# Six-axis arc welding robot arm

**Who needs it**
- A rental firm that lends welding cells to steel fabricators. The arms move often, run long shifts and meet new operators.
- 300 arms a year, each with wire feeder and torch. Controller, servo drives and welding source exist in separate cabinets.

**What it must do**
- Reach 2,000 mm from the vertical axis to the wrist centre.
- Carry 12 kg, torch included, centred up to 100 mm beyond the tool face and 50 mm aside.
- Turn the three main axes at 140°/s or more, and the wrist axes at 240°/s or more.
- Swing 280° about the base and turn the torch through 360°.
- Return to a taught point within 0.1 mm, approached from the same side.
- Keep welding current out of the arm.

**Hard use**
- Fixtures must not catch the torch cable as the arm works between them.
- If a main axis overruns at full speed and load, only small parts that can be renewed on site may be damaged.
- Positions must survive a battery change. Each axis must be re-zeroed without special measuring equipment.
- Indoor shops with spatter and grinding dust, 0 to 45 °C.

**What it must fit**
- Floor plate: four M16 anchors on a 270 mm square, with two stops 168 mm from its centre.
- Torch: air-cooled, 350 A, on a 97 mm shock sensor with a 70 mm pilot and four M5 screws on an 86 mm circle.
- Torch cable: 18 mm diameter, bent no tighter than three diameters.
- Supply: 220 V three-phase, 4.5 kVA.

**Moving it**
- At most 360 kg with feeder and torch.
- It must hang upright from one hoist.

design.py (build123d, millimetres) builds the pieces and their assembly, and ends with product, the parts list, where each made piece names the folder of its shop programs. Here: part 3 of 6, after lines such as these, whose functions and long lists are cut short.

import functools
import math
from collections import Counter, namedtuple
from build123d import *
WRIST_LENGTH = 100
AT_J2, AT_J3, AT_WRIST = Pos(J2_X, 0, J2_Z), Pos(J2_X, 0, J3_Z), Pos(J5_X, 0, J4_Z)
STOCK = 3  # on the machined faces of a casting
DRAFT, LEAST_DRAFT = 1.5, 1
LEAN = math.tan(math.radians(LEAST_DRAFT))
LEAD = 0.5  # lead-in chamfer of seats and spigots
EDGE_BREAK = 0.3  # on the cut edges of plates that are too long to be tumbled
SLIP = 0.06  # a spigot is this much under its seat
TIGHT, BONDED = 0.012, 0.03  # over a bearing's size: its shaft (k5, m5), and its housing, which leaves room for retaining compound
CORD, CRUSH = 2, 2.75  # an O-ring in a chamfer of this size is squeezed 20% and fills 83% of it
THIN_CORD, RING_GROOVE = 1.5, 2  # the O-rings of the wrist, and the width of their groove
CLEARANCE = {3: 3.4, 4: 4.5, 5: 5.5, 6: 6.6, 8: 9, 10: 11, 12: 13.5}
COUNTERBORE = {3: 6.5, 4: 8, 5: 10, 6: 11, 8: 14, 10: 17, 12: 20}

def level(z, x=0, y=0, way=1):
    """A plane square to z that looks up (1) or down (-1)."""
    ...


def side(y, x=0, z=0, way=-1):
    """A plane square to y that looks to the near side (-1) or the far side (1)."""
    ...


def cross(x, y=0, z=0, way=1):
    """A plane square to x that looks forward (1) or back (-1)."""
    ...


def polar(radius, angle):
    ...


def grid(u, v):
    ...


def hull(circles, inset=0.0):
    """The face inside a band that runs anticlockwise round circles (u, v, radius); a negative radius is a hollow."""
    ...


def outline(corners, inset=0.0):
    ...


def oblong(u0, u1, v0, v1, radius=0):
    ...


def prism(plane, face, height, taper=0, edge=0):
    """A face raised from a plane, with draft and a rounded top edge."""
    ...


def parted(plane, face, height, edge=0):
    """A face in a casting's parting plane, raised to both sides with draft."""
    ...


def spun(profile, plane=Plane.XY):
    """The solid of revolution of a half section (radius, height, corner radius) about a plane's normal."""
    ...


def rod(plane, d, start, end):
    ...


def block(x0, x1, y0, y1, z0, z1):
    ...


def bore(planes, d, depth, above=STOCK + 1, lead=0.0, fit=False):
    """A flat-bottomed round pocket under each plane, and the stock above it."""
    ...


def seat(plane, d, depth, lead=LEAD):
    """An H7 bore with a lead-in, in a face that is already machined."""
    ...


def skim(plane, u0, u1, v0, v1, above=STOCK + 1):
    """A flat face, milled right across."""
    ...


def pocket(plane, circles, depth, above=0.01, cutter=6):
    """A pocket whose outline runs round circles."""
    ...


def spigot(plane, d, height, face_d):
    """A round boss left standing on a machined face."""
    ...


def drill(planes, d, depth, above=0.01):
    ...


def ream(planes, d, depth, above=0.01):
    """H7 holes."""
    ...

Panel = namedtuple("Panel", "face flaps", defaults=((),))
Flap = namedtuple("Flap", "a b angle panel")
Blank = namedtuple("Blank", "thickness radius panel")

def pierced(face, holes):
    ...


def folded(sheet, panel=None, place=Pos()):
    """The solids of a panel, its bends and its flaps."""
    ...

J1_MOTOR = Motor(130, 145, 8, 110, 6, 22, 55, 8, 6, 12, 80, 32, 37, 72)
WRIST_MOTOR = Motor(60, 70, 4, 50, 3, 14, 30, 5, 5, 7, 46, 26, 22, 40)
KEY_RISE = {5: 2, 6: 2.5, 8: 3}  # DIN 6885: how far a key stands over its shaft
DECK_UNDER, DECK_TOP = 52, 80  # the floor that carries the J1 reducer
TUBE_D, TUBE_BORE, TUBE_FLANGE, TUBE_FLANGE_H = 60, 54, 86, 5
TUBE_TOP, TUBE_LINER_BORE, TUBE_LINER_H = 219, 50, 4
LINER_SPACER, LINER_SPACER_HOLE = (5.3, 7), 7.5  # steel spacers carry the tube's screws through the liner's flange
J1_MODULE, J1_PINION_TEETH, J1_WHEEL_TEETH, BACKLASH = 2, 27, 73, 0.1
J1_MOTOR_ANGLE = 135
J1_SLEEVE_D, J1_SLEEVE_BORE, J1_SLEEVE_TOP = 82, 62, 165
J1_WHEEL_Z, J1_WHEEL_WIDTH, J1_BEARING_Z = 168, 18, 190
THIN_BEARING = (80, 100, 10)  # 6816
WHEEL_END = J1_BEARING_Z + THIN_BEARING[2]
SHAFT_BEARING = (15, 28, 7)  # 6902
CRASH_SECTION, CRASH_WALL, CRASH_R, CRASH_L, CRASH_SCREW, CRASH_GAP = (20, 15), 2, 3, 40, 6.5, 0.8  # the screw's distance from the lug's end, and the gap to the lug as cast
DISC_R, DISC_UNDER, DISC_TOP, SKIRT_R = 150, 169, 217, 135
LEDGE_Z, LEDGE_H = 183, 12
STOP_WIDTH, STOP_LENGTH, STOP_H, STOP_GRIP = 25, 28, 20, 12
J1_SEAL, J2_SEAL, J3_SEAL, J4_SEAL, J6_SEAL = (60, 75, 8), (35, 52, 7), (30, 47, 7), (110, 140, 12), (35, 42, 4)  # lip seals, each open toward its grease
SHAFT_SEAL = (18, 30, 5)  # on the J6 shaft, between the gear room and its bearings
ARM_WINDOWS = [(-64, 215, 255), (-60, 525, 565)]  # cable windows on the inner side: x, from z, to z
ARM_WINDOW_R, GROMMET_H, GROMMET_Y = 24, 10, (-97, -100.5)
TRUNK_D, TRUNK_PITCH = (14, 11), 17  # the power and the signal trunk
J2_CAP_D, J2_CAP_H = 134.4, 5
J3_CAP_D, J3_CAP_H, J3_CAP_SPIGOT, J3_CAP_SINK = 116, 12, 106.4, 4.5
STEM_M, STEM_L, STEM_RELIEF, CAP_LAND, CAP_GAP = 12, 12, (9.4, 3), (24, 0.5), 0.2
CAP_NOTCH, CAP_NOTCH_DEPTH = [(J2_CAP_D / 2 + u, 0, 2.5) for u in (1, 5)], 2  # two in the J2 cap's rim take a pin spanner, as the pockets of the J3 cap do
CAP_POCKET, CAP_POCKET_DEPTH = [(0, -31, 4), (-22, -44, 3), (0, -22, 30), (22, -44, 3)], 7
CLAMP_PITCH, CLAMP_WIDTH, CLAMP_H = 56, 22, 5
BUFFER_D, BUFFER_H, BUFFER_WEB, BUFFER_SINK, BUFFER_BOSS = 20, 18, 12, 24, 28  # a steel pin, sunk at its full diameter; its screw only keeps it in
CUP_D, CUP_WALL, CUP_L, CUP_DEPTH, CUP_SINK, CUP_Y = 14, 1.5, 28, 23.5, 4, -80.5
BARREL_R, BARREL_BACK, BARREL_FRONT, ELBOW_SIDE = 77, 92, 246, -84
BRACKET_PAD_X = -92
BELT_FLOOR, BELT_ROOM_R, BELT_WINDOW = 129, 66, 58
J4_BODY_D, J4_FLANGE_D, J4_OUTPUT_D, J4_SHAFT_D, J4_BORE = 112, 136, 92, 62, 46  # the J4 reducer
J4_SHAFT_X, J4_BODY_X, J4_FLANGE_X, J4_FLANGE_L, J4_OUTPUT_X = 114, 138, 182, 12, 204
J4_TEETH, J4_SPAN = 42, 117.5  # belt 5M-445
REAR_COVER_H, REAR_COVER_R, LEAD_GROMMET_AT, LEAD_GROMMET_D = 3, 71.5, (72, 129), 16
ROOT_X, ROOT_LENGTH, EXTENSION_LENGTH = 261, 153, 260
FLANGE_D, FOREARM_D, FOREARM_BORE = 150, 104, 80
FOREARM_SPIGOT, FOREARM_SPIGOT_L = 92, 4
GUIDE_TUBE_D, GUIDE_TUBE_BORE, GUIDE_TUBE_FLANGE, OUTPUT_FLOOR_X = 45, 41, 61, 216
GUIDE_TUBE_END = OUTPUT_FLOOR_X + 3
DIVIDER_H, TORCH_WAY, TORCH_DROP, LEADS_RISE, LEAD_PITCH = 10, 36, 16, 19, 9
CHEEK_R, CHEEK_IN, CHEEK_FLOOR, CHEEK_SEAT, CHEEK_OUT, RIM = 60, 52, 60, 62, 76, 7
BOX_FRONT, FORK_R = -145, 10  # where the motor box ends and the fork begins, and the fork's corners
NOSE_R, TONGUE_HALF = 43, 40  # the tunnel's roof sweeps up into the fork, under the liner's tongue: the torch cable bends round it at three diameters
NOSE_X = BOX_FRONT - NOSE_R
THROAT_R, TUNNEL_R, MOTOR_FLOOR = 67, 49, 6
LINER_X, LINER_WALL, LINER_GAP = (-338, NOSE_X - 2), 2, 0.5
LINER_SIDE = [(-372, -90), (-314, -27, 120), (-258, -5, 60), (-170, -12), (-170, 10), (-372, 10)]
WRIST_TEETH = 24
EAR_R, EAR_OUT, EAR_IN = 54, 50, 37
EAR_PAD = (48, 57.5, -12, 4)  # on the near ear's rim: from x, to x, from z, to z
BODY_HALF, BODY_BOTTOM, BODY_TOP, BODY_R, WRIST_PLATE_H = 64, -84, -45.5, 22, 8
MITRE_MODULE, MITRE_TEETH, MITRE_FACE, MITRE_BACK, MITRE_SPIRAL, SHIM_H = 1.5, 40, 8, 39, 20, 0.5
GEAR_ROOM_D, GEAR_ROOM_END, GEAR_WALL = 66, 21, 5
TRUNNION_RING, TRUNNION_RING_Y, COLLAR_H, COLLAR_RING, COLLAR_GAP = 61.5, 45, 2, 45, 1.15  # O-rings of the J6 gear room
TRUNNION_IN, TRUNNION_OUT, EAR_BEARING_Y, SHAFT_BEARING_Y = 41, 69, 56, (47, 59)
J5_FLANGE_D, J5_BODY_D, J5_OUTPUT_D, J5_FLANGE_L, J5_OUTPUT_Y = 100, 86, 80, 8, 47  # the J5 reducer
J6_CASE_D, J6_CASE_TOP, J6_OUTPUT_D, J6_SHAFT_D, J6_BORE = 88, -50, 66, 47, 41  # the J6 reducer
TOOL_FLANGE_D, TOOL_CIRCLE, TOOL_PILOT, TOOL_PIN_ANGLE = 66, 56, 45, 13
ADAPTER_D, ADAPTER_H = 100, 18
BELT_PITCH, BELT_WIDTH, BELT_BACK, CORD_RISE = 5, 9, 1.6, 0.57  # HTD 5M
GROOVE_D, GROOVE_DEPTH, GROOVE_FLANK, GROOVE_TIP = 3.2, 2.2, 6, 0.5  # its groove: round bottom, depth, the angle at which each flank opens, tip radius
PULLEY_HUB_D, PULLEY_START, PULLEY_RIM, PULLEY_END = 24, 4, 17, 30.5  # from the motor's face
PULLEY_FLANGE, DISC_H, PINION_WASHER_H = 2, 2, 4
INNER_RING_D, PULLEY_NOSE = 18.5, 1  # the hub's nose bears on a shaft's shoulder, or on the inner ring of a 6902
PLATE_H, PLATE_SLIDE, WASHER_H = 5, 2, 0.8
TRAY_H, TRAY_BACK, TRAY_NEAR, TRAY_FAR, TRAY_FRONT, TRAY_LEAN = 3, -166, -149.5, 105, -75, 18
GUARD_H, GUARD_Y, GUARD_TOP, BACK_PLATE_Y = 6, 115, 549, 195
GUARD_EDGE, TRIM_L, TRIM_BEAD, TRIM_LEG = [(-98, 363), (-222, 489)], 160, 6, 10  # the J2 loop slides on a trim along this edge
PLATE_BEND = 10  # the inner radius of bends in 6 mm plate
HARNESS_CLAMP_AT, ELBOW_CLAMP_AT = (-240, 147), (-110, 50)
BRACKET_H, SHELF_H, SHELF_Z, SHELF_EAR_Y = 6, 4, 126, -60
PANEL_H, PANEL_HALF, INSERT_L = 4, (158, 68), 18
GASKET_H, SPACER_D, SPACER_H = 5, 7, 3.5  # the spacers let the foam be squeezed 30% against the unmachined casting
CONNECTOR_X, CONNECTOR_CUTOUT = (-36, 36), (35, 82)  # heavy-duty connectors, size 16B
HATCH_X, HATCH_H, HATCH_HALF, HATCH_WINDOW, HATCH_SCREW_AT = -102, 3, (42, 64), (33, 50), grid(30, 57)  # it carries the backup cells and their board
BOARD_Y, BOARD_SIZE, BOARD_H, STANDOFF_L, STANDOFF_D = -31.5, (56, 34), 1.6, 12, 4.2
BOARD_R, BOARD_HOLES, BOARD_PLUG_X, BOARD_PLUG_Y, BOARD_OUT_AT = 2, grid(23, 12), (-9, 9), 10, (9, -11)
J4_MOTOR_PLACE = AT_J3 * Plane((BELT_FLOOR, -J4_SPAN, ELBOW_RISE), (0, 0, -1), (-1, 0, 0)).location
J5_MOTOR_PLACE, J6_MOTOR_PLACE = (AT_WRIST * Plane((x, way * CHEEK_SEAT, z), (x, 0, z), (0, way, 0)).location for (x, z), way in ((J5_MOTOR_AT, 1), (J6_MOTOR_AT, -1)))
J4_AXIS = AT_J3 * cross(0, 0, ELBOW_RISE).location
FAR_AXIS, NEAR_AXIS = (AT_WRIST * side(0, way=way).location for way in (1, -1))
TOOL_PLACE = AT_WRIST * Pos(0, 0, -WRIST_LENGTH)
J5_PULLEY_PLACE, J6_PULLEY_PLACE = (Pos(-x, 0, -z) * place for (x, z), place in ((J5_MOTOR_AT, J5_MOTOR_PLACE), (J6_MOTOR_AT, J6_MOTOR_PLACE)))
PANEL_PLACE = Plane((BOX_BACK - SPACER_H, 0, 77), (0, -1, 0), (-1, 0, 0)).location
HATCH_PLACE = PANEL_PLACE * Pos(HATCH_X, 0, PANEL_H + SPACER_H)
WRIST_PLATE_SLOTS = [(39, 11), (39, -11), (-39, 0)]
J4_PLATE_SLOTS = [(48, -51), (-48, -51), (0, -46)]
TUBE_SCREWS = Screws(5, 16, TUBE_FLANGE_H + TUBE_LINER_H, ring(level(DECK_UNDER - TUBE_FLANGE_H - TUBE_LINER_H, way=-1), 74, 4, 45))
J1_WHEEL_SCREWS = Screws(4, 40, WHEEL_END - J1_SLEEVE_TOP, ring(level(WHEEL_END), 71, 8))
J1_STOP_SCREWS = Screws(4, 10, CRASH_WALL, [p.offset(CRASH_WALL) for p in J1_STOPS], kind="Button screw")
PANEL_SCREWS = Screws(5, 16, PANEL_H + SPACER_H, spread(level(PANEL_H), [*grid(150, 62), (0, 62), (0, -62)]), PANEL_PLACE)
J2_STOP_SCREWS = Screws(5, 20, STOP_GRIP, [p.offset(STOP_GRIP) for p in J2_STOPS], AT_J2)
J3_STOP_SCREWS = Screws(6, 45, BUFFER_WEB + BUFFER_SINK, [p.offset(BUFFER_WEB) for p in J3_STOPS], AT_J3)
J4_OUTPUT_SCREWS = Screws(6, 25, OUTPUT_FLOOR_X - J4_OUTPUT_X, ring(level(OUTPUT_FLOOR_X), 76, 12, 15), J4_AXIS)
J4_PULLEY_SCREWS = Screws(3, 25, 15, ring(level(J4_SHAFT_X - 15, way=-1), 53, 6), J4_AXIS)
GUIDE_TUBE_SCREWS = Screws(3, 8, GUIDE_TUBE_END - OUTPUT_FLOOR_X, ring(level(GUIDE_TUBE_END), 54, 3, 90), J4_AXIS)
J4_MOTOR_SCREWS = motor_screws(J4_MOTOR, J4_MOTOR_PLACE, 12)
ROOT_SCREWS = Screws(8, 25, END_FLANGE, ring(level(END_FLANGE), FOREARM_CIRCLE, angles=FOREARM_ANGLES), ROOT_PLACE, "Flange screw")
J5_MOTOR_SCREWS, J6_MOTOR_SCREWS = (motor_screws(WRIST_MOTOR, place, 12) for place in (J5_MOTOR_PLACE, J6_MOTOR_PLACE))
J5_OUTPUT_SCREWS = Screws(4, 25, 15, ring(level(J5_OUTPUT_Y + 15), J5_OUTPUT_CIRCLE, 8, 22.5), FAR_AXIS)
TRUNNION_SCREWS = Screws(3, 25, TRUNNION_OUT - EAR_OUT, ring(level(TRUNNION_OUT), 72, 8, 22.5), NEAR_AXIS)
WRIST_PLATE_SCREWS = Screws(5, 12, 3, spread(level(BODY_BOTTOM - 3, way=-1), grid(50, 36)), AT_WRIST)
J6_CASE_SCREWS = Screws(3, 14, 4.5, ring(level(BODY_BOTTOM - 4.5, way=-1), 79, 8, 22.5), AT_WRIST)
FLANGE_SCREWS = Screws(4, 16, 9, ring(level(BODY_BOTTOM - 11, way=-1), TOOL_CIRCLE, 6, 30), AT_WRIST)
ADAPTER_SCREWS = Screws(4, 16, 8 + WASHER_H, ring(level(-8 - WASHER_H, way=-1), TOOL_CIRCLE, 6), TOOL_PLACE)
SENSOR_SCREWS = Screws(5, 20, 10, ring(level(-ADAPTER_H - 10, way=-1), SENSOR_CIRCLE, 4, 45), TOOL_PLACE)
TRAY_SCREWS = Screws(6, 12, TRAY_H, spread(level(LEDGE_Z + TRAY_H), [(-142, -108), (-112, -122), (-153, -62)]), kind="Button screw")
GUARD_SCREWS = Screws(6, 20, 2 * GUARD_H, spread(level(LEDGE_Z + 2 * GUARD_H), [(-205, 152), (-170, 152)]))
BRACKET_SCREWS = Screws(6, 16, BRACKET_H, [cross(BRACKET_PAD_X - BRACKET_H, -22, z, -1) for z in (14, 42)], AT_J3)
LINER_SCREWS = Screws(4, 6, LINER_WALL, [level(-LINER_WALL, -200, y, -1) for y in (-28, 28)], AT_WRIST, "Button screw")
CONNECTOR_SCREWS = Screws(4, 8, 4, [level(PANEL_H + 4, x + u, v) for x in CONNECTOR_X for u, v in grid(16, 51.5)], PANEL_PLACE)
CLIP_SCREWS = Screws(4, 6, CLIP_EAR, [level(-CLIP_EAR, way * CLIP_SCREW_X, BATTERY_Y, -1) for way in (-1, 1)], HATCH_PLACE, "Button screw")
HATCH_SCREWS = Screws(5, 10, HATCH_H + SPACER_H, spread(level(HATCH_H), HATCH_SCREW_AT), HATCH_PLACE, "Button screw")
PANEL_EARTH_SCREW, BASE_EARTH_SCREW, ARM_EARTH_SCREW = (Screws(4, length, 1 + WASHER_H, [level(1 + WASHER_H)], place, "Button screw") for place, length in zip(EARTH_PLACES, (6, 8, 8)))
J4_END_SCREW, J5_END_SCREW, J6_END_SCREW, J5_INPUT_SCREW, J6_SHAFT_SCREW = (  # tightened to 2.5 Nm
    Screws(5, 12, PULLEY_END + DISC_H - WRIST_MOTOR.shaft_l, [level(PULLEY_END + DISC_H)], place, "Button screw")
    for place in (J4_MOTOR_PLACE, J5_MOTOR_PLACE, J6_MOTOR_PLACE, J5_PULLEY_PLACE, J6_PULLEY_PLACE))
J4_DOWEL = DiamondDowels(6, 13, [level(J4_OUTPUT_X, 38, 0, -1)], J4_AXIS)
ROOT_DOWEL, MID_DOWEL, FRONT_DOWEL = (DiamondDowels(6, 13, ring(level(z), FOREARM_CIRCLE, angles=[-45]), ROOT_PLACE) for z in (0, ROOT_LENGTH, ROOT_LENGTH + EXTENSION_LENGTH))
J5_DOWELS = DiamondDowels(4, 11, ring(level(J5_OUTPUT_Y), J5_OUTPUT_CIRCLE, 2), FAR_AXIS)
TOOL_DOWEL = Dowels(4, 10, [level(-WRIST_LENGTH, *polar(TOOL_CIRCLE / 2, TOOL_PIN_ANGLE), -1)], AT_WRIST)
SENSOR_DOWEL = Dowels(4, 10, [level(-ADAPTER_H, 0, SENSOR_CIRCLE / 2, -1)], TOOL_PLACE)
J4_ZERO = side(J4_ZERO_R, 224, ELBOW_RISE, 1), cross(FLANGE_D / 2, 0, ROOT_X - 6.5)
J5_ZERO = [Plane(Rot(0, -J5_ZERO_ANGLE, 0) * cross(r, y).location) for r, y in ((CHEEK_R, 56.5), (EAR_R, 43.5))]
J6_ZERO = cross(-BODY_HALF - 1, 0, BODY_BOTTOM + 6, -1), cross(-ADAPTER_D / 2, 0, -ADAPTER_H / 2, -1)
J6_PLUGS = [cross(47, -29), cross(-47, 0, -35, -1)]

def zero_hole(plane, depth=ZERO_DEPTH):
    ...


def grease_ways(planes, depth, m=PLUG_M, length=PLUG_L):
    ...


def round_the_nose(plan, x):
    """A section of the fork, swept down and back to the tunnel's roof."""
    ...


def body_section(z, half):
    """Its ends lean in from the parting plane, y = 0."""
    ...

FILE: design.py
@functools.cache
def wrist_body_skin():
    parting, gear_r, low = side(0), GEAR_ROOM_D / 2 + GEAR_WALL, BODY_BOTTOM - STOCK - 0.5
    with BuildPart() as ears:
        add(parted(parting, hull([(0, 0, EAR_R), (-44, -52, 8), (44, -52, 8)], -EAR_OUT * LEAN), EAR_OUT + STOCK))
        add(block(-60, 60, -EAR_IN, EAR_IN, -70, 60), mode=Mode.SUBTRACT)
    with BuildPart() as body:
        add(Solid.make_loft([body_section(*row) for row in ((low - 1, BODY_HALF), (-74, BODY_HALF), (-60, BODY_HALF - 3), (BODY_TOP + 1, BODY_HALF - 9.5))]))
        add(parted(parting, oblong(-70, 70, low, BODY_TOP), 60), mode=Mode.INTERSECT)
        add([ears.part, prism(side(-EAR_IN), oblong(*EAR_PAD, 2), EAR_OUT - EAR_IN - 1, DRAFT)])
        add(spun([(0, GEAR_ROOM_END - GEAR_WALL), (gear_r, GEAR_ROOM_END - GEAR_WALL, 4), (gear_r, EAR_IN + 1), (0, EAR_IN + 1)], parting))
        add(spun([(0, -50), (gear_r + 1, -50), (gear_r + 1, GEAR_WALL + 1 - GEAR_ROOM_END, 4), (0, GEAR_WALL + 1 - GEAR_ROOM_END)]))
        add([spun([(0, -14), (9, -14), (7.5, 0, 1.5), (0, 0)], p) for p in J6_PLUGS])
    return body.part


def wrist_body_room():
    """For the J6 reducer and the two mitre gears."""
    case, gears, low = J6_CASE_D / 2 - STOCK, GEAR_ROOM_D / 2 - STOCK, BODY_BOTTOM - 30
    upright = spun([(0, low), (case, low), (case, J6_CASE_TOP - STOCK), (gears, J6_CASE_TOP - STOCK), (gears, -GEAR_ROOM_END - STOCK), (0, -GEAR_ROOM_END - STOCK)])
    return upright + rod(side(0), 2 * gears - 2, GEAR_ROOM_END + STOCK + 1, 80)


@functools.cache
def wrist_body_casting():
    return wrist_body_skin() - wrist_body_room()


def make_wrist_body():
    bottom, near, far = level(BODY_BOTTOM, way=-1), side(-EAR_OUT), side(EAR_OUT, way=1)
    with BuildPart() as body:
        add(wrist_body_casting())
        skim(bottom, -BODY_HALF - 3, BODY_HALF + 3, -EAR_OUT - 4, EAR_OUT + 4)
        seat(bottom, J6_CASE_D, J6_CASE_TOP - BODY_BOTTOM + 1, CRUSH)
        bore(level(J6_CASE_TOP + 1, way=-1), GEAR_ROOM_D, -GEAR_ROOM_END - J6_CASE_TOP - 1, 0.01)
        seat(level(-GEAR_ROOM_END, way=-1), J6_SEAL[1], J6_SEAL[2])
        bore(level(J6_SEAL[2] - GEAR_ROOM_END, way=-1), J6_SEAL[0] + 2, GEAR_WALL + 1, 0.01)
        WRIST_PLATE_SCREWS.tap(AT_WRIST)
        skim(near, -EAR_R - 4, EAR_R + 4, -64, EAR_R + 2)
        seat(near, GEAR_ROOM_D - 2, EAR_OUT - GEAR_ROOM_END - 2)
        TRUNNION_SCREWS.tap(AT_WRIST)
        skim(far, -EAR_R - 4, EAR_R + 4, -EAR_R - 2, 64)
        seat(far, J5_OUTPUT_D, EAR_OUT - J5_OUTPUT_Y)
        J5_OUTPUT_SCREWS.tap(AT_WRIST)
        J5_DOWELS.ream(AT_WRIST)
        grease_ways(J6_PLUGS, 17)
        zero_hole(J5_ZERO[1])
        zero_hole(J6_ZERO[0])
    return body.part


# ================================================================ turned, milled and cut pieces
def ring_section(inner, outer, z0, z1, edge=LEAD):
    """The half section of a plain ring between two diameters, with its edges broken."""
    a, b = inner / 2, outer / 2
    return [(a + edge, z0), (b - edge, z0), (b, z0 + edge), (b, z1 - edge), (b - edge, z1), (a + edge, z1), (a, z1 - edge), (a, z0 + edge)]


def keyway(shaft, key, z0, z1):
    """A DIN 6885 keyway in a hub, toward +x."""
    return block(0, shaft / 2 + KEY_RISE[key] + 0.3, -key / 2, key / 2, z0, z1)


def involute_gap(module, teeth, backlash):
    """Half the width of a tooth gap at four radii from root to tip, as (radius, angle)."""
    pitch = module * teeth / 2
    base, unroll = pitch * math.cos(math.radians(20)), lambda a: math.tan(a) - a
    half = (math.pi * module + 2 * backlash) / 4 / pitch - unroll(math.radians(20))
    radii = (pitch - 1.25 * module, max(base, pitch - 0.8 * module), pitch + 0.1 * module, pitch + module)
    return [(r, math.degrees(half + unroll(math.acos(min(base / r, 1))))) for r in radii]


def spur_outline(module, teeth, backlash=BACKLASH):
    """An involute spur gear, 20 degrees, with a tooth on +x."""
    flank, step, edges = involute_gap(module, teeth, backlash), 360 / teeth, []
    for k in range(teeth):
        down, up, following = ([polar(r, (k + turn) * step + way * a) for r, a in flank] for turn, way in ((0.5, -1), (0.5, 1), (1.5, -1)))
        edges += [Edge.make_three_point_arc(*down[:0:-1]), Edge.make_line(down[1], down[0]), Edge.make_line(down[0], up[0]), Edge.make_line(up[0], up[1]),
                  Edge.make_three_point_arc(*up[1:]), Edge.make_line(up[3], following[3])]
    return Face(Wire(edges))


CABLE_TUBE_SECTION = [(TUBE_BORE / 2 + 2, DECK_UNDER - TUBE_FLANGE_H), (TUBE_FLANGE / 2, DECK_UNDER - TUBE_FLANGE_H), (TUBE_FLANGE / 2, DECK_UNDER), ((TUBE_D - SLIP) / 2, DECK_UNDER),
                      ((TUBE_D - SLIP) / 2, DISC_TOP - 1), (TUBE_D / 2 - 1, TUBE_TOP), (TUBE_BORE / 2 + 1, TUBE_TOP), (TUBE_BORE / 2, TUBE_TOP - 1),
                      (TUBE_BORE / 2, DECK_UNDER - TUBE_FLANGE_H + 2)]


def make_cable_tube():
    with BuildPart() as tube:
        add(spun(CABLE_TUBE_SECTION))
        drill([p.offset(-TUBE_LINER_H) for p in TUBE_SCREWS.seats()], CLEARANCE[TUBE_SCREWS.m], TUBE_FLANGE_H + 0.5)
    return tube.part


LINER_TOP, LINER_SEAT, LINER_R = TUBE_TOP + 4, DECK_UNDER - TUBE_FLANGE_H, TUBE_BORE / 2 - 0.1
TUBE_LINER_SECTION = [(TUBE_LINER_BORE / 2, LINER_SEAT - TUBE_LINER_H, 6), (TUBE_FLANGE / 2, LINER_SEAT - TUBE_LINER_H), (TUBE_FLANGE / 2, LINER_SEAT), (LINER_R, LINER_SEAT),
                      (LINER_R, LINER_TOP), (TUBE_LINER_BORE / 2, LINER_TOP, 1.5)]


def make_tube_liner():
    """It keeps the harness off the steel tube and its edges."""
    with BuildPart() as liner:
        add(spun(TUBE_LINER_SECTION))
        drill(TUBE_SCREWS.seats(), LINER_SPACER_HOLE, TUBE_LINER_H + 0.5)
    return liner.part


def stop_bar():
    return prism(Plane.XY, oblong(-STOP_WIDTH / 2, STOP_WIDTH / 2, -STOP_LENGTH / 2, STOP_LENGTH / 2), STOP_H)


def make_stop_block():
    with BuildPart() as stop:
        add(stop_bar())
        bore(level(STOP_H), COUNTERBORE[J2_STOP_SCREWS.m], STOP_H - STOP_GRIP, 0.01)
        drill([level(STOP_GRIP)], CLEARANCE[J2_STOP_SCREWS.m], STOP_GRIP + 0.5)
    return stop.part


def crash_tube():
    """Its screw stands at the origin, and the lug toward +y."""
    width, high = CRASH_SECTION
    outside, inside = (oblong(wall - width / 2, width / 2 - wall, wall, high - wall, CRASH_R - wall) for wall in (0, CRASH_WALL))
    return prism(side(CRASH_SCREW), outside.cut(inside).face(), CRASH_L)


def make_crash_box():
    with BuildPart() as box:
        add(crash_tube())
        drill([level(CRASH_SECTION[1])], COUNTERBORE[J1_STOP_SCREWS.m] + 0.5, CRASH_WALL + 0.5)
        drill([level(CRASH_WALL)], CLEARANCE[J1_STOP_SCREWS.m], CRASH_WALL + 0.5)
    return box.part


CUP_R, CUP_BORE_R = (CUP_D - BONDED) / 2, CUP_D / 2 - CUP_WALL
CUP_SECTION = [(0, 0), (CUP_R - LEAD, 0), (CUP_R, LEAD), (CUP_R, CUP_L - LEAD), (CUP_R - LEAD, CUP_L), (0, CUP_L)]


def make_crash_cup():
    with BuildPart() as cup:
        add(spun(CUP_SECTION))
        drill([level(0, way=-1)], 2 * CUP_BORE_R, CUP_DEPTH)
    return cup.part


BUFFER_R = (BUFFER_D - SLIP) / 2
BUFFER_SECTION = [(0, -BUFFER_SINK), (BUFFER_R - LEAD, -BUFFER_SINK), (BUFFER_R, LEAD - BUFFER_SINK), (BUFFER_R, BUFFER_H - 1), (BUFFER_R - 1, BUFFER_H), (0, BUFFER_H)]


def make_buffer():
    with BuildPart() as pin:
        add(spun(BUFFER_SECTION))
        bore(level(BUFFER_H), COUNTERBORE[J3_STOP_SCREWS.m], BUFFER_H - BUFFER_WEB, 0.01)
        drill([level(BUFFER_H)], CLEARANCE[J3_STOP_SCREWS.m], BUFFER_H + BUFFER_SINK + 0.5)
    return pin.part


WHEEL_TIP, WHEEL_TOP = J1_MODULE * (J1_WHEEL_TEETH + 2) / 2, J1_WHEEL_Z + J1_WHEEL_WIDTH
THIN_SHAFT_R = (THIN_BEARING[0] + TIGHT) / 2
CENTRE_GEAR_SECTION = [(J1_SLEEVE_BORE / 2, J1_SLEEVE_TOP), (J1_SLEEVE_D / 2, J1_SLEEVE_TOP), (J1_SLEEVE_D / 2, J1_SLEEVE_TOP - 3.5), (J1_SLEEVE_D / 2 + LEAD, J1_SLEEVE_TOP - 4),
                       (47, J1_SLEEVE_TOP - 4), (47, J1_WHEEL_Z, 2), (WHEEL_TIP, J1_WHEEL_Z), (WHEEL_TIP, WHEEL_TOP), (43, WHEEL_TOP, 1), (43, J1_BEARING_Z),
                       (THIN_SHAFT_R, J1_BEARING_Z), (THIN_SHAFT_R, WHEEL_END - LEAD), (THIN_SHAFT_R - LEAD, WHEEL_END), (J1_SLEEVE_BORE / 2, WHEEL_END)]
WHEEL_PLACE = Rot(0, 0, J1_MOTOR_ANGLE + 180 / J1_WHEEL_TEETH)


def make_centre_gear():
    with BuildPart() as gear:
        add(spun(CENTRE_GEAR_SECTION))
        add(prism(level(J1_SLEEVE_TOP - 5), spur_outline(J1_MODULE, J1_WHEEL_TEETH), 45), mode=Mode.INTERSECT)
        J1_WHEEL_SCREWS.clear(WHEEL_PLACE)
    return gear.part


PINION_TIP, PINION_END = J1_MODULE * (J1_PINION_TEETH + 2) / 2, J1_MOTOR.shaft_l + 1
PINION_START = DISC_TOP - WHEEL_TOP - 2
PINION_SECTION = [(J1_MOTOR.shaft / 2 + LEAD, J1_MOTOR.pilot_h + 1), (18, J1_MOTOR.pilot_h + 1), (18, PINION_START, 1.5), (PINION_TIP, PINION_START), (PINION_TIP, PINION_END),
                  (J1_MOTOR.shaft / 2, PINION_END), (J1_MOTOR.shaft / 2, J1_MOTOR.pilot_h + 1 + LEAD)]


def make_pinion():
    with BuildPart() as pinion:
        add(spun(PINION_SECTION))
        add(prism(Plane.XY, spur_outline(J1_MODULE, J1_PINION_TEETH), 60), mode=Mode.INTERSECT)
        add(keyway(J1_MOTOR.shaft, J1_MOTOR.key, 0, 60), mode=Mode.SUBTRACT)
    return pinion.part


def plate(face, thickness):
    with BuildPart() as part:
        extrude(face, thickness, dir=(0, 0, 1))
    return part.part


def disc(d, holes=()):
    return pierced(Face(Wire.make_circle(d / 2)), holes)


PINION_WASHER = disc(34, [(0, 0, CLEARANCE[6])])


def make_pinion_washer():
    return plate(PINION_WASHER, PINION_WASHER_H)


def cap_back(d, depth):
    """Stem, land and spigot of a cap, for a seat of that size."""
    r, stem, (land, rise) = d / 2 - CAP_GAP, STEM_M / 2, CAP_LAND
    tip, back = -depth - STEM_L, rise - depth
    return [(0, tip), (stem - 1.3, tip), (stem, tip + 1.3), (stem, -depth), (land / 2, -depth), (land / 2, back), (r - LEAD, back), (r, back + LEAD)]


J2_CAP_TOP = 2.3
J2_CAP_SECTION = [*cap_back(J2_CAP_D, J2_CAP_H), (J2_CAP_D / 2 - CAP_GAP, 0.8), (J2_CAP_D / 2 + 1, 0.8), (J2_CAP_D / 2 + 1, J2_CAP_TOP - LEAD), (J2_CAP_D / 2 + LEAD, J2_CAP_TOP), (0, J2_CAP_TOP)]
J3_CAP_SECTION = [*cap_back(J3_CAP_SPIGOT, J3_CAP_SINK), (J3_CAP_SPIGOT / 2 - CAP_GAP, 0.5), (J3_CAP_D / 2, 0.5), (J3_CAP_D / 2, J3_CAP_H, 2), (0, J3_CAP_H)]


def groove(d, width, z):
    """A turned groove, 2 deep at most, by its root and its middle."""
    add(spun([(d / 2 + 1 + u, z + v) for u, v in grid(1, width / 2)]), mode=Mode.SUBTRACT)


def make_j2_hub_cap():
    with BuildPart() as cap:
        add(spun(J2_CAP_SECTION))
        groove(*STEM_RELIEF, -J2_CAP_H - STEM_RELIEF[1] / 2)
        for angle in (90, 270):
            pocket(level(J2_CAP_TOP).rotated((0, 0, angle)), CAP_NOTCH, CAP_NOTCH_DEPTH, cutter=4)
    return cap.part


def make_j3_hub_cap():
    with BuildPart() as cap:
        add(spun(J3_CAP_SECTION))
        groove(*STEM_RELIEF, -J3_CAP_SINK - STEM_RELIEF[1] / 2)
        for k in range(3):
            pocket(level(J3_CAP_H).rotated((0, 0, 120 * k)), CAP_POCKET, CAP_POCKET_DEPTH, cutter=5)
    return cap.part


CLAMP_PLATE = pierced(hull([(way * CLAMP_PITCH / 2, 0, CLAMP_WIDTH / 2) for way in (-1, 1)]), [(way * CLAMP_PITCH / 2, 0, CLEARANCE[5]) for way in (-1, 1)])


def make_clamp_plate():
    return plate(CLAMP_PLATE, CLAMP_H)


def grommet_outline():
    """It is pressed into a window of the arm; each trunk lies aslant in a slot, which it enters by a slit."""
    half = (ARM_WINDOWS[0][2] - ARM_WINDOWS[0][1]) / 2
    slots = [hull([(way * TRUNK_PITCH / 2, v, d / 2) for v in (-12, 12)]) for way, d in zip((-1, 1), TRUNK_D)]
    slits = [oblong(TRUNK_PITCH / 2, 30, -0.5, 0.5), oblong(-30, -TRUNK_PITCH / 2, -0.5, 0.5)]
    return hull([(0, v, ARM_WINDOW_R + 1.5) for v in (-half, half)]).cut(*slots, *slits).face()


def make_arm_grommet():
    return plate(grommet_outline(), GROMMET_H)


def pulley_radius(teeth):
    return teeth * BELT_PITCH / math.pi / 2 - CORD_RISE


def groove_circles(teeth):
    """An HTD groove on +x: the tip before it, its hollow and the tip after it."""
    r, bottom = pulley_radius(teeth), GROOVE_D / 2
    root, (along, across) = r - GROOVE_DEPTH + bottom, polar(1, GROOVE_FLANK)
    offset = root * across - bottom - GROOVE_TIP
    run = math.sqrt((r - GROOVE_TIP) ** 2 - offset ** 2)
    u, v = run * along + offset * across, run * across - offset * along
    return [(u, -v, GROOVE_TIP), (root, 0, -bottom), (u, v, GROOVE_TIP)]


def grooves(teeth, end):
    """The teeth run from the flange to the pulley's end."""
    toothed = hull([(*tuple(Vector(u, v).rotate(Axis.Z, 360 * k / teeth))[:2], r) for k in range(teeth) for u, v, r in groove_circles(teeth)], 0.01)
    add(prism(level(PULLEY_RIM), disc(2 * pulley_radius(teeth) + 2).cut(toothed).face(), end + 1 - PULLEY_RIM), mode=Mode.SUBTRACT)


def pulley_section(teeth):
    r, bore_r, hub = pulley_radius(teeth), WRIST_MOTOR.shaft / 2, PULLEY_START + PULLEY_NOSE
    return [(bore_r + LEAD, PULLEY_START), (INNER_RING_D / 2, PULLEY_START), (INNER_RING_D / 2, hub), (PULLEY_HUB_D / 2, hub), (PULLEY_HUB_D / 2, PULLEY_RIM - PULLEY_FLANGE),
            (r + 2.5, PULLEY_RIM - PULLEY_FLANGE), (r + 2.5, PULLEY_RIM), (r, PULLEY_RIM), (r, PULLEY_END), (bore_r, PULLEY_END), (bore_r, PULLEY_START + LEAD)]


def keyed_pulley(teeth):
    with BuildPart() as pulley:
        add(spun(pulley_section(teeth)))
        grooves(teeth, PULLEY_END)
        add(keyway(WRIST_MOTOR.shaft, WRIST_MOTOR.key, 0, PULLEY_END + 1), mode=Mode.SUBTRACT)
    return pulley.part


def make_wrist_pulley():
    return keyed_pulley(WRIST_TEETH)


def make_j4_motor_pulley():
    return keyed_pulley(J4_TEETH)


WRIST_DISC, J4_DISC = (disc(round(2 * pulley_radius(teeth) + 5), [(0, 0, CLEARANCE[5])]) for teeth in (WRIST_TEETH, J4_TEETH))


def make_wrist_pulley_disc():
    return plate(WRIST_DISC, DISC_H)


def make_j4_pulley_disc():
    return plate(J4_DISC, DISC_H)


J4_PULLEY_PLACE = Pos(0, J4_SPAN, 0) * J4_MOTOR_PLACE
HOLLOW_SEAT = BELT_FLOOR - J4_SHAFT_X
HOLLOW_END = HOLLOW_SEAT + J4_PULLEY_SCREWS.grip

HOLLOW_PULLEY_SECTION = [(J4_BORE / 2, HOLLOW_SEAT), (J4_SHAFT_D / 2, HOLLOW_SEAT), (J4_SHAFT_D / 2, HOLLOW_SEAT - 2.5), (J4_SHAFT_D / 2 + LEAD, HOLLOW_SEAT - 3),
                         (pulley_radius(J4_TEETH) + 2.5, HOLLOW_SEAT - 3), (pulley_radius(J4_TEETH) + 2.5, PULLEY_RIM), (pulley_radius(J4_TEETH), PULLEY_RIM),
                         (pulley_radius(J4_TEETH), HOLLOW_END), (J4_BORE / 2, HOLLOW_END)]


def make_j4_hollow_pulley():
    with BuildPart() as pulley:
        add(spun(HOLLOW_PULLEY_SECTION))
        grooves(J4_TEETH, HOLLOW_END)
        J4_PULLEY_SCREWS.clear(J4_PULLEY_PLACE)
    return pulley.part


def motor_plate_blank(corners, slots, along):
    """A sliding motor plate as the laser leaves it; its slots lie along the belt."""
    u, v = (PLATE_SLIDE / 2 * k for k in along)
    ways = [hull([(x - u, y - v, CLEARANCE[4] / 2 + 0.25), (x + u, y + v, CLEARANCE[4] / 2 + 0.25)]) for x, y in slots]
    return pierced(outline(corners).cut(*ways).face(), [(0, 0, WRIST_MOTOR.pilot - 2)])


WRIST_PLATE_BLANK = motor_plate_blank([(u, v, 21 if u > 0 else 6) for u, v in grid(46.5, 32)], WRIST_PLATE_SLOTS, (1, 0))
J4_PLATE_BLANK = motor_plate_blank([(32, 32, 6), (-32, 32, 6), (-32, -28, 8), (-56, -42, 6), (-56, -60, 6), (56, -60, 6), (56, -42, 6), (32, -28, 8)], J4_PLATE_SLOTS, (0, 1))


def motor_plate(blank, screws, place):
    with BuildPart() as part:
        extrude(blank, PLATE_H, dir=(0, 0, 1))
        seat(level(0, way=-1), WRIST_MOTOR.pilot, PLATE_H + 0.5)
        screws.tap(place, PLATE_H + 1.5)
    return part.part


def make_wrist_motor_plate():
    return motor_plate(WRIST_PLATE_BLANK, J5_MOTOR_SCREWS, J5_MOTOR_PLACE)


def make_j4_motor_plate():
    return motor_plate(J4_PLATE_BLANK, J4_MOTOR_SCREWS, J4_MOTOR_PLACE)


OUTPUT_FLANGE_SECTION = [(GUIDE_TUBE_D / 2, J4_OUTPUT_X), (J4_OUTPUT_D / 2, J4_OUTPUT_X), (J4_OUTPUT_D / 2, J4_OUTPUT_X - 2.5), (J4_OUTPUT_D / 2 + LEAD, J4_OUTPUT_X - 3),
                         (53, J4_OUTPUT_X - 3), (53, OUTPUT_FLOOR_X + 6), (J4_SEAL[0] / 2, OUTPUT_FLOOR_X + 12), (J4_SEAL[0] / 2, BARREL_FRONT + 2), (FLANGE_D / 2 - 1, BARREL_FRONT + 2),
                         (FLANGE_D / 2, BARREL_FRONT + 3), (FLANGE_D / 2, ROOT_X - 1), (FLANGE_D / 2 - 1, ROOT_X), (FOREARM_SPIGOT / 2 + LEAD, ROOT_X), (FOREARM_SPIGOT / 2, ROOT_X - LEAD),
                         (FOREARM_SPIGOT / 2, OUTPUT_FLOOR_X), (GUIDE_TUBE_D / 2, OUTPUT_FLOOR_X)]


def make_j4_output_flange():
    with BuildPart() as flange:
        add(spun(OUTPUT_FLANGE_SECTION))
        J4_OUTPUT_SCREWS.clear(J4_AXIS)
        GUIDE_TUBE_SCREWS.tap(J4_AXIS)
        ROOT_SCREWS.tap(J4_AXIS, ROOT_X - BARREL_FRONT + 1)
        J4_DOWEL.ream(J4_AXIS)
        ROOT_DOWEL.ream(J4_AXIS)
        zero_hole(J4_ZERO[1])
    return flange.part


GUIDE_TUBE_BACK = BARREL_BACK - REAR_COVER_H - 3  # this end runs in the rear cover
GUIDE_TUBE_SECTION = [(GUIDE_TUBE_BORE / 2, GUIDE_TUBE_BACK, 1), (GUIDE_TUBE_D / 2 - 0.6, GUIDE_TUBE_BACK), (GUIDE_TUBE_D / 2 - 0.05, GUIDE_TUBE_BACK + 1), (GUIDE_TUBE_D / 2 - 0.05, OUTPUT_FLOOR_X),
                      (GUIDE_TUBE_FLANGE / 2, OUTPUT_FLOOR_X), (GUIDE_TUBE_FLANGE / 2, GUIDE_TUBE_END), (GUIDE_TUBE_BORE / 2, GUIDE_TUBE_END, 2.5)]


def make_guide_tube():
    with BuildPart() as tube:
        add(spun(GUIDE_TUBE_SECTION))
        GUIDE_TUBE_SCREWS.clear(J4_AXIS)
    return tube.part


DIVIDER_LANES = [LEAD_PITCH * (1.5 - k) for k in range(4)]


def divider_outline():
    """It is pressed into the extension's front end and grips the wrist motors' leads, which enter by slits. The torch cable slides in a way that its end fittings pass."""
    slits = [oblong(u - 0.5, u + 0.5, LEADS_RISE, FOREARM_BORE) for u in DIVIDER_LANES]
    return pierced(disc(FOREARM_BORE + 2).cut(*slits).face(), [(0, -TORCH_DROP, TORCH_WAY), *((u, LEADS_RISE, 4.8) for u in DIVIDER_LANES)])


def make_cable_divider():
    return plate(divider_outline(), DIVIDER_H)


TRUNNION_SEAT, EAR_BEARING_END = (GEAR_ROOM_D - 2 - SLIP) / 2, EAR_BEARING_Y + THIN_BEARING[2]
TRUNNION_BORE_R, SHOULDER_Y = (SHAFT_BEARING[1] + BONDED) / 2, (SHAFT_BEARING_Y[0] + SHAFT_BEARING[2], SHAFT_BEARING_Y[1] - 0.2)
SHAFT_SEAL_R, SHAFT_SEAL_END = SHAFT_SEAL[1] / 2, TRUNNION_IN + SHAFT_SEAL[2]
TRUNNION_SECTION = [(SHAFT_SEAL_R + LEAD, TRUNNION_IN), (TRUNNION_SEAT - LEAD, TRUNNION_IN), (TRUNNION_SEAT, TRUNNION_IN + LEAD), (TRUNNION_SEAT, EAR_OUT), (THIN_SHAFT_R - LEAD, EAR_OUT),
                    (THIN_SHAFT_R, EAR_OUT + LEAD), (THIN_SHAFT_R, EAR_BEARING_END), (42.5, EAR_BEARING_END), (42.5, TRUNNION_OUT), (TRUNNION_BORE_R + LEAD, TRUNNION_OUT),
                    (TRUNNION_BORE_R, TRUNNION_OUT - LEAD), (TRUNNION_BORE_R, SHOULDER_Y[1]), (12, SHOULDER_Y[1]), (12, SHOULDER_Y[0]), (TRUNNION_BORE_R, SHOULDER_Y[0]),
                    (TRUNNION_BORE_R, SHAFT_SEAL_END + 0.3), (TRUNNION_BORE_R + 0.3, SHAFT_SEAL_END), (SHAFT_SEAL_R, SHAFT_SEAL_END), (SHAFT_SEAL_R, TRUNNION_IN + LEAD)]


def make_trunnion():
    with BuildPart() as trunnion:
        add(spun(TRUNNION_SECTION))
        groove(TRUNNION_RING, RING_GROOVE, TRUNNION_RING_Y)
        TRUNNION_SCREWS.clear(NEAR_AXIS)
    return trunnion.part


STUB_R, J6_SHAFT_IN, J6_SHAFT_OUT = (WRIST_MOTOR.shaft - 0.02) / 2, 24, CHEEK_SEAT + WRIST_MOTOR.shaft_l
JOURNAL_R, JOURNAL_END = (SHAFT_BEARING[0] + TIGHT) / 2, CHEEK_SEAT + PULLEY_START - 0.3
SEAL_LAND_R, SEAL_LAND_Y = SHAFT_SEAL[0] / 2, MITRE_BACK + SHIM_H  # the lip runs on the collar between shim and bearing, which is hardened and plunge ground
J6_SHAFT_SECTION = [(0, J6_SHAFT_IN), (STUB_R - LEAD, J6_SHAFT_IN), (STUB_R, J6_SHAFT_IN + LEAD), (STUB_R, SEAL_LAND_Y), (SEAL_LAND_R - LEAD, SEAL_LAND_Y), (SEAL_LAND_R, SEAL_LAND_Y + 1.5),
                    (SEAL_LAND_R, SHAFT_BEARING_Y[0]), (JOURNAL_R, SHAFT_BEARING_Y[0]), (JOURNAL_R, JOURNAL_END - 0.7), (STUB_R, JOURNAL_END), (STUB_R, J6_SHAFT_OUT - LEAD),
                    (STUB_R - LEAD, J6_SHAFT_OUT), (0, J6_SHAFT_OUT)]
J6_SHAFT_PLACE = J6_PULLEY_PLACE * Pos(0, 0, -CHEEK_SEAT)
KEY_L, KEY_SINK, SHAFT_KEY_AT = 10, 3, (32, 77)


def key_plan(key, length):
    return [(way * (length - key) / 2, 0, key / 2) for way in (-1, 1)]


def key_plane(z):
    return Plane((WRIST_MOTOR.shaft / 2, 0, z), (0, 0, 1), (1, 0, 0))


def make_j6_shaft():
    with BuildPart() as shaft:
        add(spun(J6_SHAFT_SECTION))
        J6_SHAFT_SCREW.tap(J6_SHAFT_PLACE)
        for z in SHAFT_KEY_AT:
            pocket(key_plane(z), key_plan(WRIST_MOTOR.key, KEY_L), KEY_SINK, cutter=4)
    return shaft.part


SHAFT_SPACER_L = SHAFT_BEARING_Y[1] - SHOULDER_Y[0]
SHAFT_SPACER_SECTION = ring_section(SHAFT_BEARING[0] + 0.1, INNER_RING_D, 0, SHAFT_SPACER_L, 0.2)


def make_shaft_spacer():
    """It stands between the J6 shaft's inner rings, so that the end screw's pull doesn't pass the balls."""
    with BuildPart() as spacer:
        add(spun(SHAFT_SPACER_SECTION))
    return spacer.part


WRIST_PLATE_PLACE = AT_WRIST * Pos(0, 0, BODY_BOTTOM - WRIST_PLATE_H)
WRIST_PLATE = pierced(oblong(-BODY_HALF, BODY_HALF, -EAR_OUT, EAR_OUT, BODY_R), [(0, 0, TOOL_FLANGE_D + 1)])


def make_wrist_plate():
    with BuildPart() as part:
        extrude(WRIST_PLATE, WRIST_PLATE_H, dir=(0, 0, 1))
        for screws in (WRIST_PLATE_SCREWS, J6_CASE_SCREWS):
            screws.clear(WRIST_PLATE_PLACE, sunk=WRIST_PLATE_H - screws.grip)
    return part.part


SLEEVE_D, SLEEVE_BORE, SLEEVE_NECK, SLEEVE_TOP, PILOT_H = 40, 32, 76, 85, 4
TOOL_FLANGE_H, OUTPUT_PILOT = WRIST_LENGTH + BODY_BOTTOM - 2, 48
FLANGE_TOP = TOOL_FLANGE_H + 2.5
TOOL_FLANGE_SECTION = [(TOOL_PILOT / 2 + LEAD, 0), (TOOL_FLANGE_D / 2 - LEAD, 0), (TOOL_FLANGE_D / 2, LEAD), (TOOL_FLANGE_D / 2, TOOL_FLANGE_H), ((OUTPUT_PILOT - SLIP) / 2, TOOL_FLANGE_H),
                       ((OUTPUT_PILOT - SLIP) / 2, FLANGE_TOP - LEAD), ((OUTPUT_PILOT - SLIP) / 2 - LEAD, FLANGE_TOP), (SLEEVE_D / 2, FLANGE_TOP), (SLEEVE_D / 2, PILOT_H),
                       (TOOL_PILOT / 2, PILOT_H), (TOOL_PILOT / 2, LEAD)]


def make_tool_flange():  # the tool face: a 45 H7 recess, and six M4 and a 4 H7 pin hole on 56
    with BuildPart() as flange:
        add(spun(TOOL_FLANGE_SECTION))
        FLANGE_SCREWS.clear(TOOL_PLACE, sunk=TOOL_FLANGE_H - FLANGE_SCREWS.grip)
        ADAPTER_SCREWS.tap(TOOL_PLACE)
        ream(TOOL_DOWEL.seats(TOOL_PLACE), TOOL_DOWEL.d, TOOL_FLANGE_H + 1)
    return flange.part


# A rib in the sleeve's neck snaps into a groove round the mouth: its height and ramp; the groove's middle under the sleeve's top, its width, and its room to each side of the rib
SNAP_RIB, SNAP_RAMP, SNAP_DEPTH, SNAP_GROOVE, SNAP_ROOM = 0.3, 0.5, 3, 2, 0.2
RIB_TOP, RIB_UNDER = (SLEEVE_TOP - SNAP_DEPTH + way * (SNAP_GROOVE / 2 - SNAP_ROOM) for way in (1, -1))
RIB_R = SLEEVE_BORE / 2 - SNAP_RIB
SLEEVE_SECTION = [(SLEEVE_BORE / 2, PILOT_H + 0.3, 1.5), (SLEEVE_D / 2 - 0.03, PILOT_H + 0.3), (SLEEVE_D / 2 - 0.03, FLANGE_TOP), (OUTPUT_PILOT / 2 - 0.1, FLANGE_TOP),
                  (OUTPUT_PILOT / 2 - 0.1, FLANGE_TOP + COLLAR_H), (SLEEVE_D / 2 - 0.2, FLANGE_TOP + COLLAR_H), (SLEEVE_D / 2 - 0.2, SLEEVE_NECK), (J6_SEAL[0] / 2, SLEEVE_NECK + 2),
                  (J6_SEAL[0] / 2, SLEEVE_TOP - 1.5), (J6_SEAL[0] / 2 - 0.5, SLEEVE_TOP), (SLEEVE_BORE / 2 + 0.3, SLEEVE_TOP), (SLEEVE_BORE / 2, SLEEVE_TOP - 0.3),
                  (SLEEVE_BORE / 2, RIB_TOP), (RIB_R, RIB_TOP - SNAP_RAMP), (RIB_R, RIB_UNDER), (SLEEVE_BORE / 2, RIB_UNDER)]


def make_wrist_sleeve():
    """The inner wall of the J6 gear room: the lip seal runs on its neck, and an O-ring presses its collar on the tool flange."""
    with BuildPart() as sleeve:
        add(spun(SLEEVE_SECTION))
    return sleeve.part


MOUTH_R, MOUTH_FIT, MOUTH_L = SLEEVE_BORE / 2 - 1.5, SLEEVE_BORE / 2 + 0.04, 8
MOUTH_SECTION = [(MOUTH_R, -MOUTH_L, 0.5), (MOUTH_FIT - LEAD, -MOUTH_L), (MOUTH_FIT, 1 - MOUTH_L), (MOUTH_FIT, 0), (J6_SEAL[0] / 2 - 0.4, 0), (J6_SEAL[0] / 2 - 0.4, 3, 0.4), (MOUTH_R, 3, 2)]
MOUTH_GROOVE_D = 2 * RIB_R - 0.1


def make_sleeve_mouth():
    """It keeps the torch cable off the sleeve's steel edge."""
    with BuildPart() as mouth:
        add(spun(MOUTH_SECTION))
        groove(MOUTH_GROOVE_D, SNAP_GROOVE, -SNAP_DEPTH)
    return mouth.part


SENSOR_PILOT = 70
ADAPTER_RIM = 6  # it stands round the tool flange
ADAPTER_SECTION = [(SLEEVE_BORE / 2, 2 - ADAPTER_H), (SENSOR_PILOT / 2, 2 - ADAPTER_H), (SENSOR_PILOT / 2, LEAD - ADAPTER_H), (SENSOR_PILOT / 2 + LEAD, -ADAPTER_H), (ADAPTER_D / 2 - LEAD, -ADAPTER_H),
                   (ADAPTER_D / 2, LEAD - ADAPTER_H), (ADAPTER_D / 2, ADAPTER_RIM - 2), (ADAPTER_D / 2 - 2, ADAPTER_RIM), (TOOL_FLANGE_D / 2 + 1, ADAPTER_RIM), (TOOL_FLANGE_D / 2 + 1, PILOT_H - LEAD),
                   (SLEEVE_BORE / 2, PILOT_H - LEAD)]


def make_torch_adapter():
    """It insulates the torch from the arm: no screw or dowel reaches from one face to the other."""
    with BuildPart() as adapter:
        add(spun(ADAPTER_SECTION))
        spigot(level(0), TOOL_PILOT - SLIP, PILOT_H - LEAD, TOOL_FLANGE_D + 2)
        washers = [p.offset(-WASHER_H) for p in ADAPTER_SCREWS.seats(TOOL_PLACE)]
        sunk = ADAPTER_H - 2 + washers[0].origin.Z
        bore([p.offset(sunk) for p in washers], 10, sunk, 0.01)
        drill(washers, CLEARANCE[ADAPTER_SCREWS.m], ADAPTER_SCREWS.grip)
        SENSOR_SCREWS.tap(TOOL_PLACE)
        TOOL_DOWEL.ream(TOOL_PLACE, mate=True)
        SENSOR_DOWEL.ream(TOOL_PLACE)
        zero_hole(J6_ZERO[1])
    return adapter.part


def make_throat_liner():
    """It keeps the torch cable off the casting, in the tunnel and round the nose."""
    (back, front), r, wall = LINER_X, TUNNEL_R - LINER_GAP, BOX_FRONT + LINER_GAP
    tongue = oblong(wall, wall + LINER_WALL, -TONGUE_HALF, TONGUE_HALF)
    with BuildPart() as liner:
        add(rod(cross(0), 2 * r, back, front) & block(back, front, -r, r, -r, 0))
        add(rod(cross(0), 2 * (r - LINER_WALL), back, front) & block(back, front, -r, r, -r, -LINER_WALL), mode=Mode.SUBTRACT)
        add(prism(side(60), outline(LINER_SIDE), 120), mode=Mode.INTERSECT)
        add([block(front, NOSE_X + LINER_GAP, -TONGUE_HALF, TONGUE_HALF, -LINER_WALL, 0), round_the_nose(tongue, NOSE_X + LINER_GAP), prism(level(NOSE_R), tongue, 10, edge=0.9)])
        add([rod(p, CLEARANCE[4] + 0.3, 1, -4) for p in LINER_SCREWS.seats(AT_WRIST)], mode=Mode.SUBTRACT)
    return liner.part


PANEL_HOLES = [(u, v, CLEARANCE[5]) for u, v in PANEL_SCREWS.points(PANEL_PLACE)]
PANEL_FACE = oblong(-PANEL_HALF[0], PANEL_HALF[0], -PANEL_HALF[1], PANEL_HALF[1], 4)
HATCH_FACE, HATCH_OPENING = (outline([(u, v, 4) for u, v in grid(*half)]) for half in (HATCH_HALF, HATCH_WINDOW))
PANEL_BLANK = pierced(PANEL_FACE.cut(Pos(HATCH_X, 0) * HATCH_OPENING, *[Pos(x, 0) * outline([(u / 2, v / 2, 1.5) for u, v in grid(*CONNECTOR_CUTOUT)]) for x in CONNECTOR_X]).face(), PANEL_HOLES)
GASKET_BLANK = pierced(PANEL_FACE.cut(oblong(-140, 140, -54, 54, 10)).face(), [(u, v, SPACER_D) for u, v, _ in PANEL_HOLES])
HATCH_BLANK = pierced(HATCH_FACE, [(u, v, CLEARANCE[5]) for u, v in HATCH_SCREW_AT])
HATCH_GASKET_BLANK = pierced(HATCH_FACE.cut(HATCH_OPENING).face(), [(u, v, SPACER_D) for u, v in HATCH_SCREW_AT])
STANDOFF_PLACES = [Pos(u, BOARD_Y + v, HATCH_H) * Rot(180, 0, 0) for u, v in BOARD_HOLES]


def make_connector_plate():
    with BuildPart() as panel:
        extrude(PANEL_BLANK, PANEL_H, dir=(0, 0, 1))
        chamfer([edge for face in faces().filter_by(Plane.XY) for edge in face.outer_wire().edges()], EDGE_BREAK)
        for screws in (CONNECTOR_SCREWS, HATCH_SCREWS, PANEL_EARTH_SCREW):
            screws.tap(PANEL_PLACE, PANEL_H + 1.5)
    return panel.part


def make_gasket():
    return plate(GASKET_BLANK, GASKET_H)


def make_battery_hatch():
    with BuildPart() as hatch:
        extrude(HATCH_BLANK, HATCH_H, dir=(0, 0, 1))
        CLIP_SCREWS.tap(HATCH_PLACE, HATCH_H + 1.5)
        drill([level(HATCH_H, u, BOARD_Y + v) for u, v in BOARD_HOLES], STANDOFF_D, HATCH_H + 0.5)
    return hatch.part


def make_hatch_gasket():
    return plate(HATCH_GASKET_BLANK, GASKET_H)


BOARD_BLANK = pierced(outline([(u / 2, v / 2, BOARD_R) for u, v in grid(*BOARD_SIZE)]), [(u, v, 3.2) for u, v in BOARD_HOLES])


def make_battery_board():
    return plate(BOARD_BLANK, BOARD_H)


# ================================================================ bent sheet
def bent(blank):
    with BuildPart() as part:
        add(folded(blank))
    return part.part


def bent_and_broken(blank):
    """With its outline chamfered on both sides."""
    with BuildPart() as part:
        add(folded(blank))
        sides = [f for f in faces() if all(abs(e.length - blank.thickness) > 1e-4 for e in f.edges())]
        uses = Counter(edge for face in sides for edge in face.outer_wire().edges())
        chamfer([edge for edge, count in uses.items() if count == 1], EDGE_BREAK)
    return part.part


def tray_blank():
    corners = [(TRAY_BACK + 5, TRAY_NEAR), (TRAY_FRONT, TRAY_NEAR), (TRAY_FRONT, -100), (-140, -10), (TRAY_BACK + 8, 20), (TRAY_BACK + 8, TRAY_FAR), (TRAY_BACK, TRAY_FAR), (TRAY_BACK, TRAY_NEAR + 5)]
    floor = pierced(outline(corners), [(0, 0, 2 * DISC_R + 5), *((u, v, CLEARANCE[6]) for u, v in TRAY_SCREWS.points(Pos()))])
    root, length = TRAY_FRONT - TRAY_BACK - 5, TRAY_FAR - TRAY_NEAR - 5
    near = outline([(0, 0), (root, 0), (root, 3), (root + 9, 3), (root + 33, 75, 3), (5, 72, 150), (-70, 98, 4), (-84, 82, 20), (-97, 3, 3), (0, 3)])
    back = outline([(0, 0), (length, 0), (length, 78, 6), (-6, 78, 3), (-6, 4), (0, 4)])
    return Blank(TRAY_H, TRAY_H, Panel(floor, [Flap(corners[0], corners[1], 90, Panel(near)), Flap(corners[6], corners[7], 90 - TRAY_LEAN, Panel(back))]))


def guard_foot(root_x, length, reach):
    """A guard's foot, with the holes that it shares with the other guard."""
    return Panel(pierced(outline([(0, 0), (length, 0), (length, reach + 14, 5), (0, reach + 14, 5)]), [(root_x - u, reach, CLEARANCE[6] + 0.4) for u, _ in GUARD_SCREWS.points(Pos())]))


FOOT_X, FOOT_Y = (-225, -152), GUARD_SCREWS.points(Pos())[0][1]


def guard_blank():
    low, high, (back, front) = LEDGE_Z + GUARD_H + PLATE_BEND, GUARD_TOP - GUARD_H - PLATE_BEND, (-319, GUARD_EDGE[1][0])
    face = outline([(FOOT_X[0], low), (FOOT_X[1], low), (FOOT_X[1], 225, 10), (-134, 240, 10), (-134, 338, 6), (GUARD_EDGE[0][0], 345, 5), (*GUARD_EDGE[0], 5), (*GUARD_EDGE[1], 15), (front, high), (back, high), (back, 452, 10),
                    (-301, 430, 10), (-322, 360, 120), (FOOT_X[0], 205, 10)])
    top = pierced(outline([(0, 0), (front - back, 0), (front - back, 72, 6), (0, 72, 6)]), [(HARNESS_CLAMP_AT[0] - back, HARNESS_CLAMP_AT[1] - GUARD_Y - PLATE_BEND, CLEARANCE[6])])
    return Blank(GUARD_H, PLATE_BEND, Panel(face, [Flap((FOOT_X[0], low), (FOOT_X[1], low), -90, guard_foot(FOOT_X[1], FOOT_X[1] - FOOT_X[0], FOOT_Y - GUARD_Y - PLATE_BEND)),
                                                Flap((front, high), (back, high), -90, Panel(top))]))


def back_plate_blank():
    low = LEDGE_Z + 2 * GUARD_H + PLATE_BEND
    face = outline([(FOOT_X[0], low), (FOOT_X[1], low), (FOOT_X[1], 224, 20), (-70, 330, 40), (-70, 500, 30), (-190, 524, 150), (-296, 514, 42), (-290, 380, 80), (FOOT_X[0], 224, 20)])
    return Blank(GUARD_H, PLATE_BEND, Panel(face, [Flap((FOOT_X[0], low), (FOOT_X[1], low), 90, guard_foot(FOOT_X[1], FOOT_X[1] - FOOT_X[0], BACK_PLATE_Y - GUARD_H - PLATE_BEND - FOOT_Y))]))


def make_cable_tray():
    return bent(tray_blank())


def make_harness_guard():
    return bent_and_broken(guard_blank())


def make_back_plate():
    return bent_and_broken(back_plate_blank())


BRACKET_PLACE = AT_J3 * side(SHELF_EAR_Y + SHELF_H + BRACKET_H).location
SHELF_PLACE = AT_J3 * Pos(0, 0, SHELF_Z - SHELF_H)


def bracket_blank():
    front, top = BRACKET_PAD_X - BRACKET_H - PLATE_BEND, 56
    face = outline([(-146, 0, 10), (front, 0), (front, top), (-114, 66, 6), (-114, 96, 5), (-186, 96, 5), (-186, 42, 15)])
    holes = [(top - p.origin.Z, p.origin.Y - SHELF_EAR_Y - SHELF_H - BRACKET_H - PLATE_BEND, CLEARANCE[6]) for p in BRACKET_SCREWS.seats(AT_J3)]
    return Blank(BRACKET_H, PLATE_BEND, Panel(face, [Flap((front, 0), (front, top), -90, Panel(pierced(outline([(0, 0), (top, 0), (top, 35, 5), (0, 35, 5)]), holes)))]))
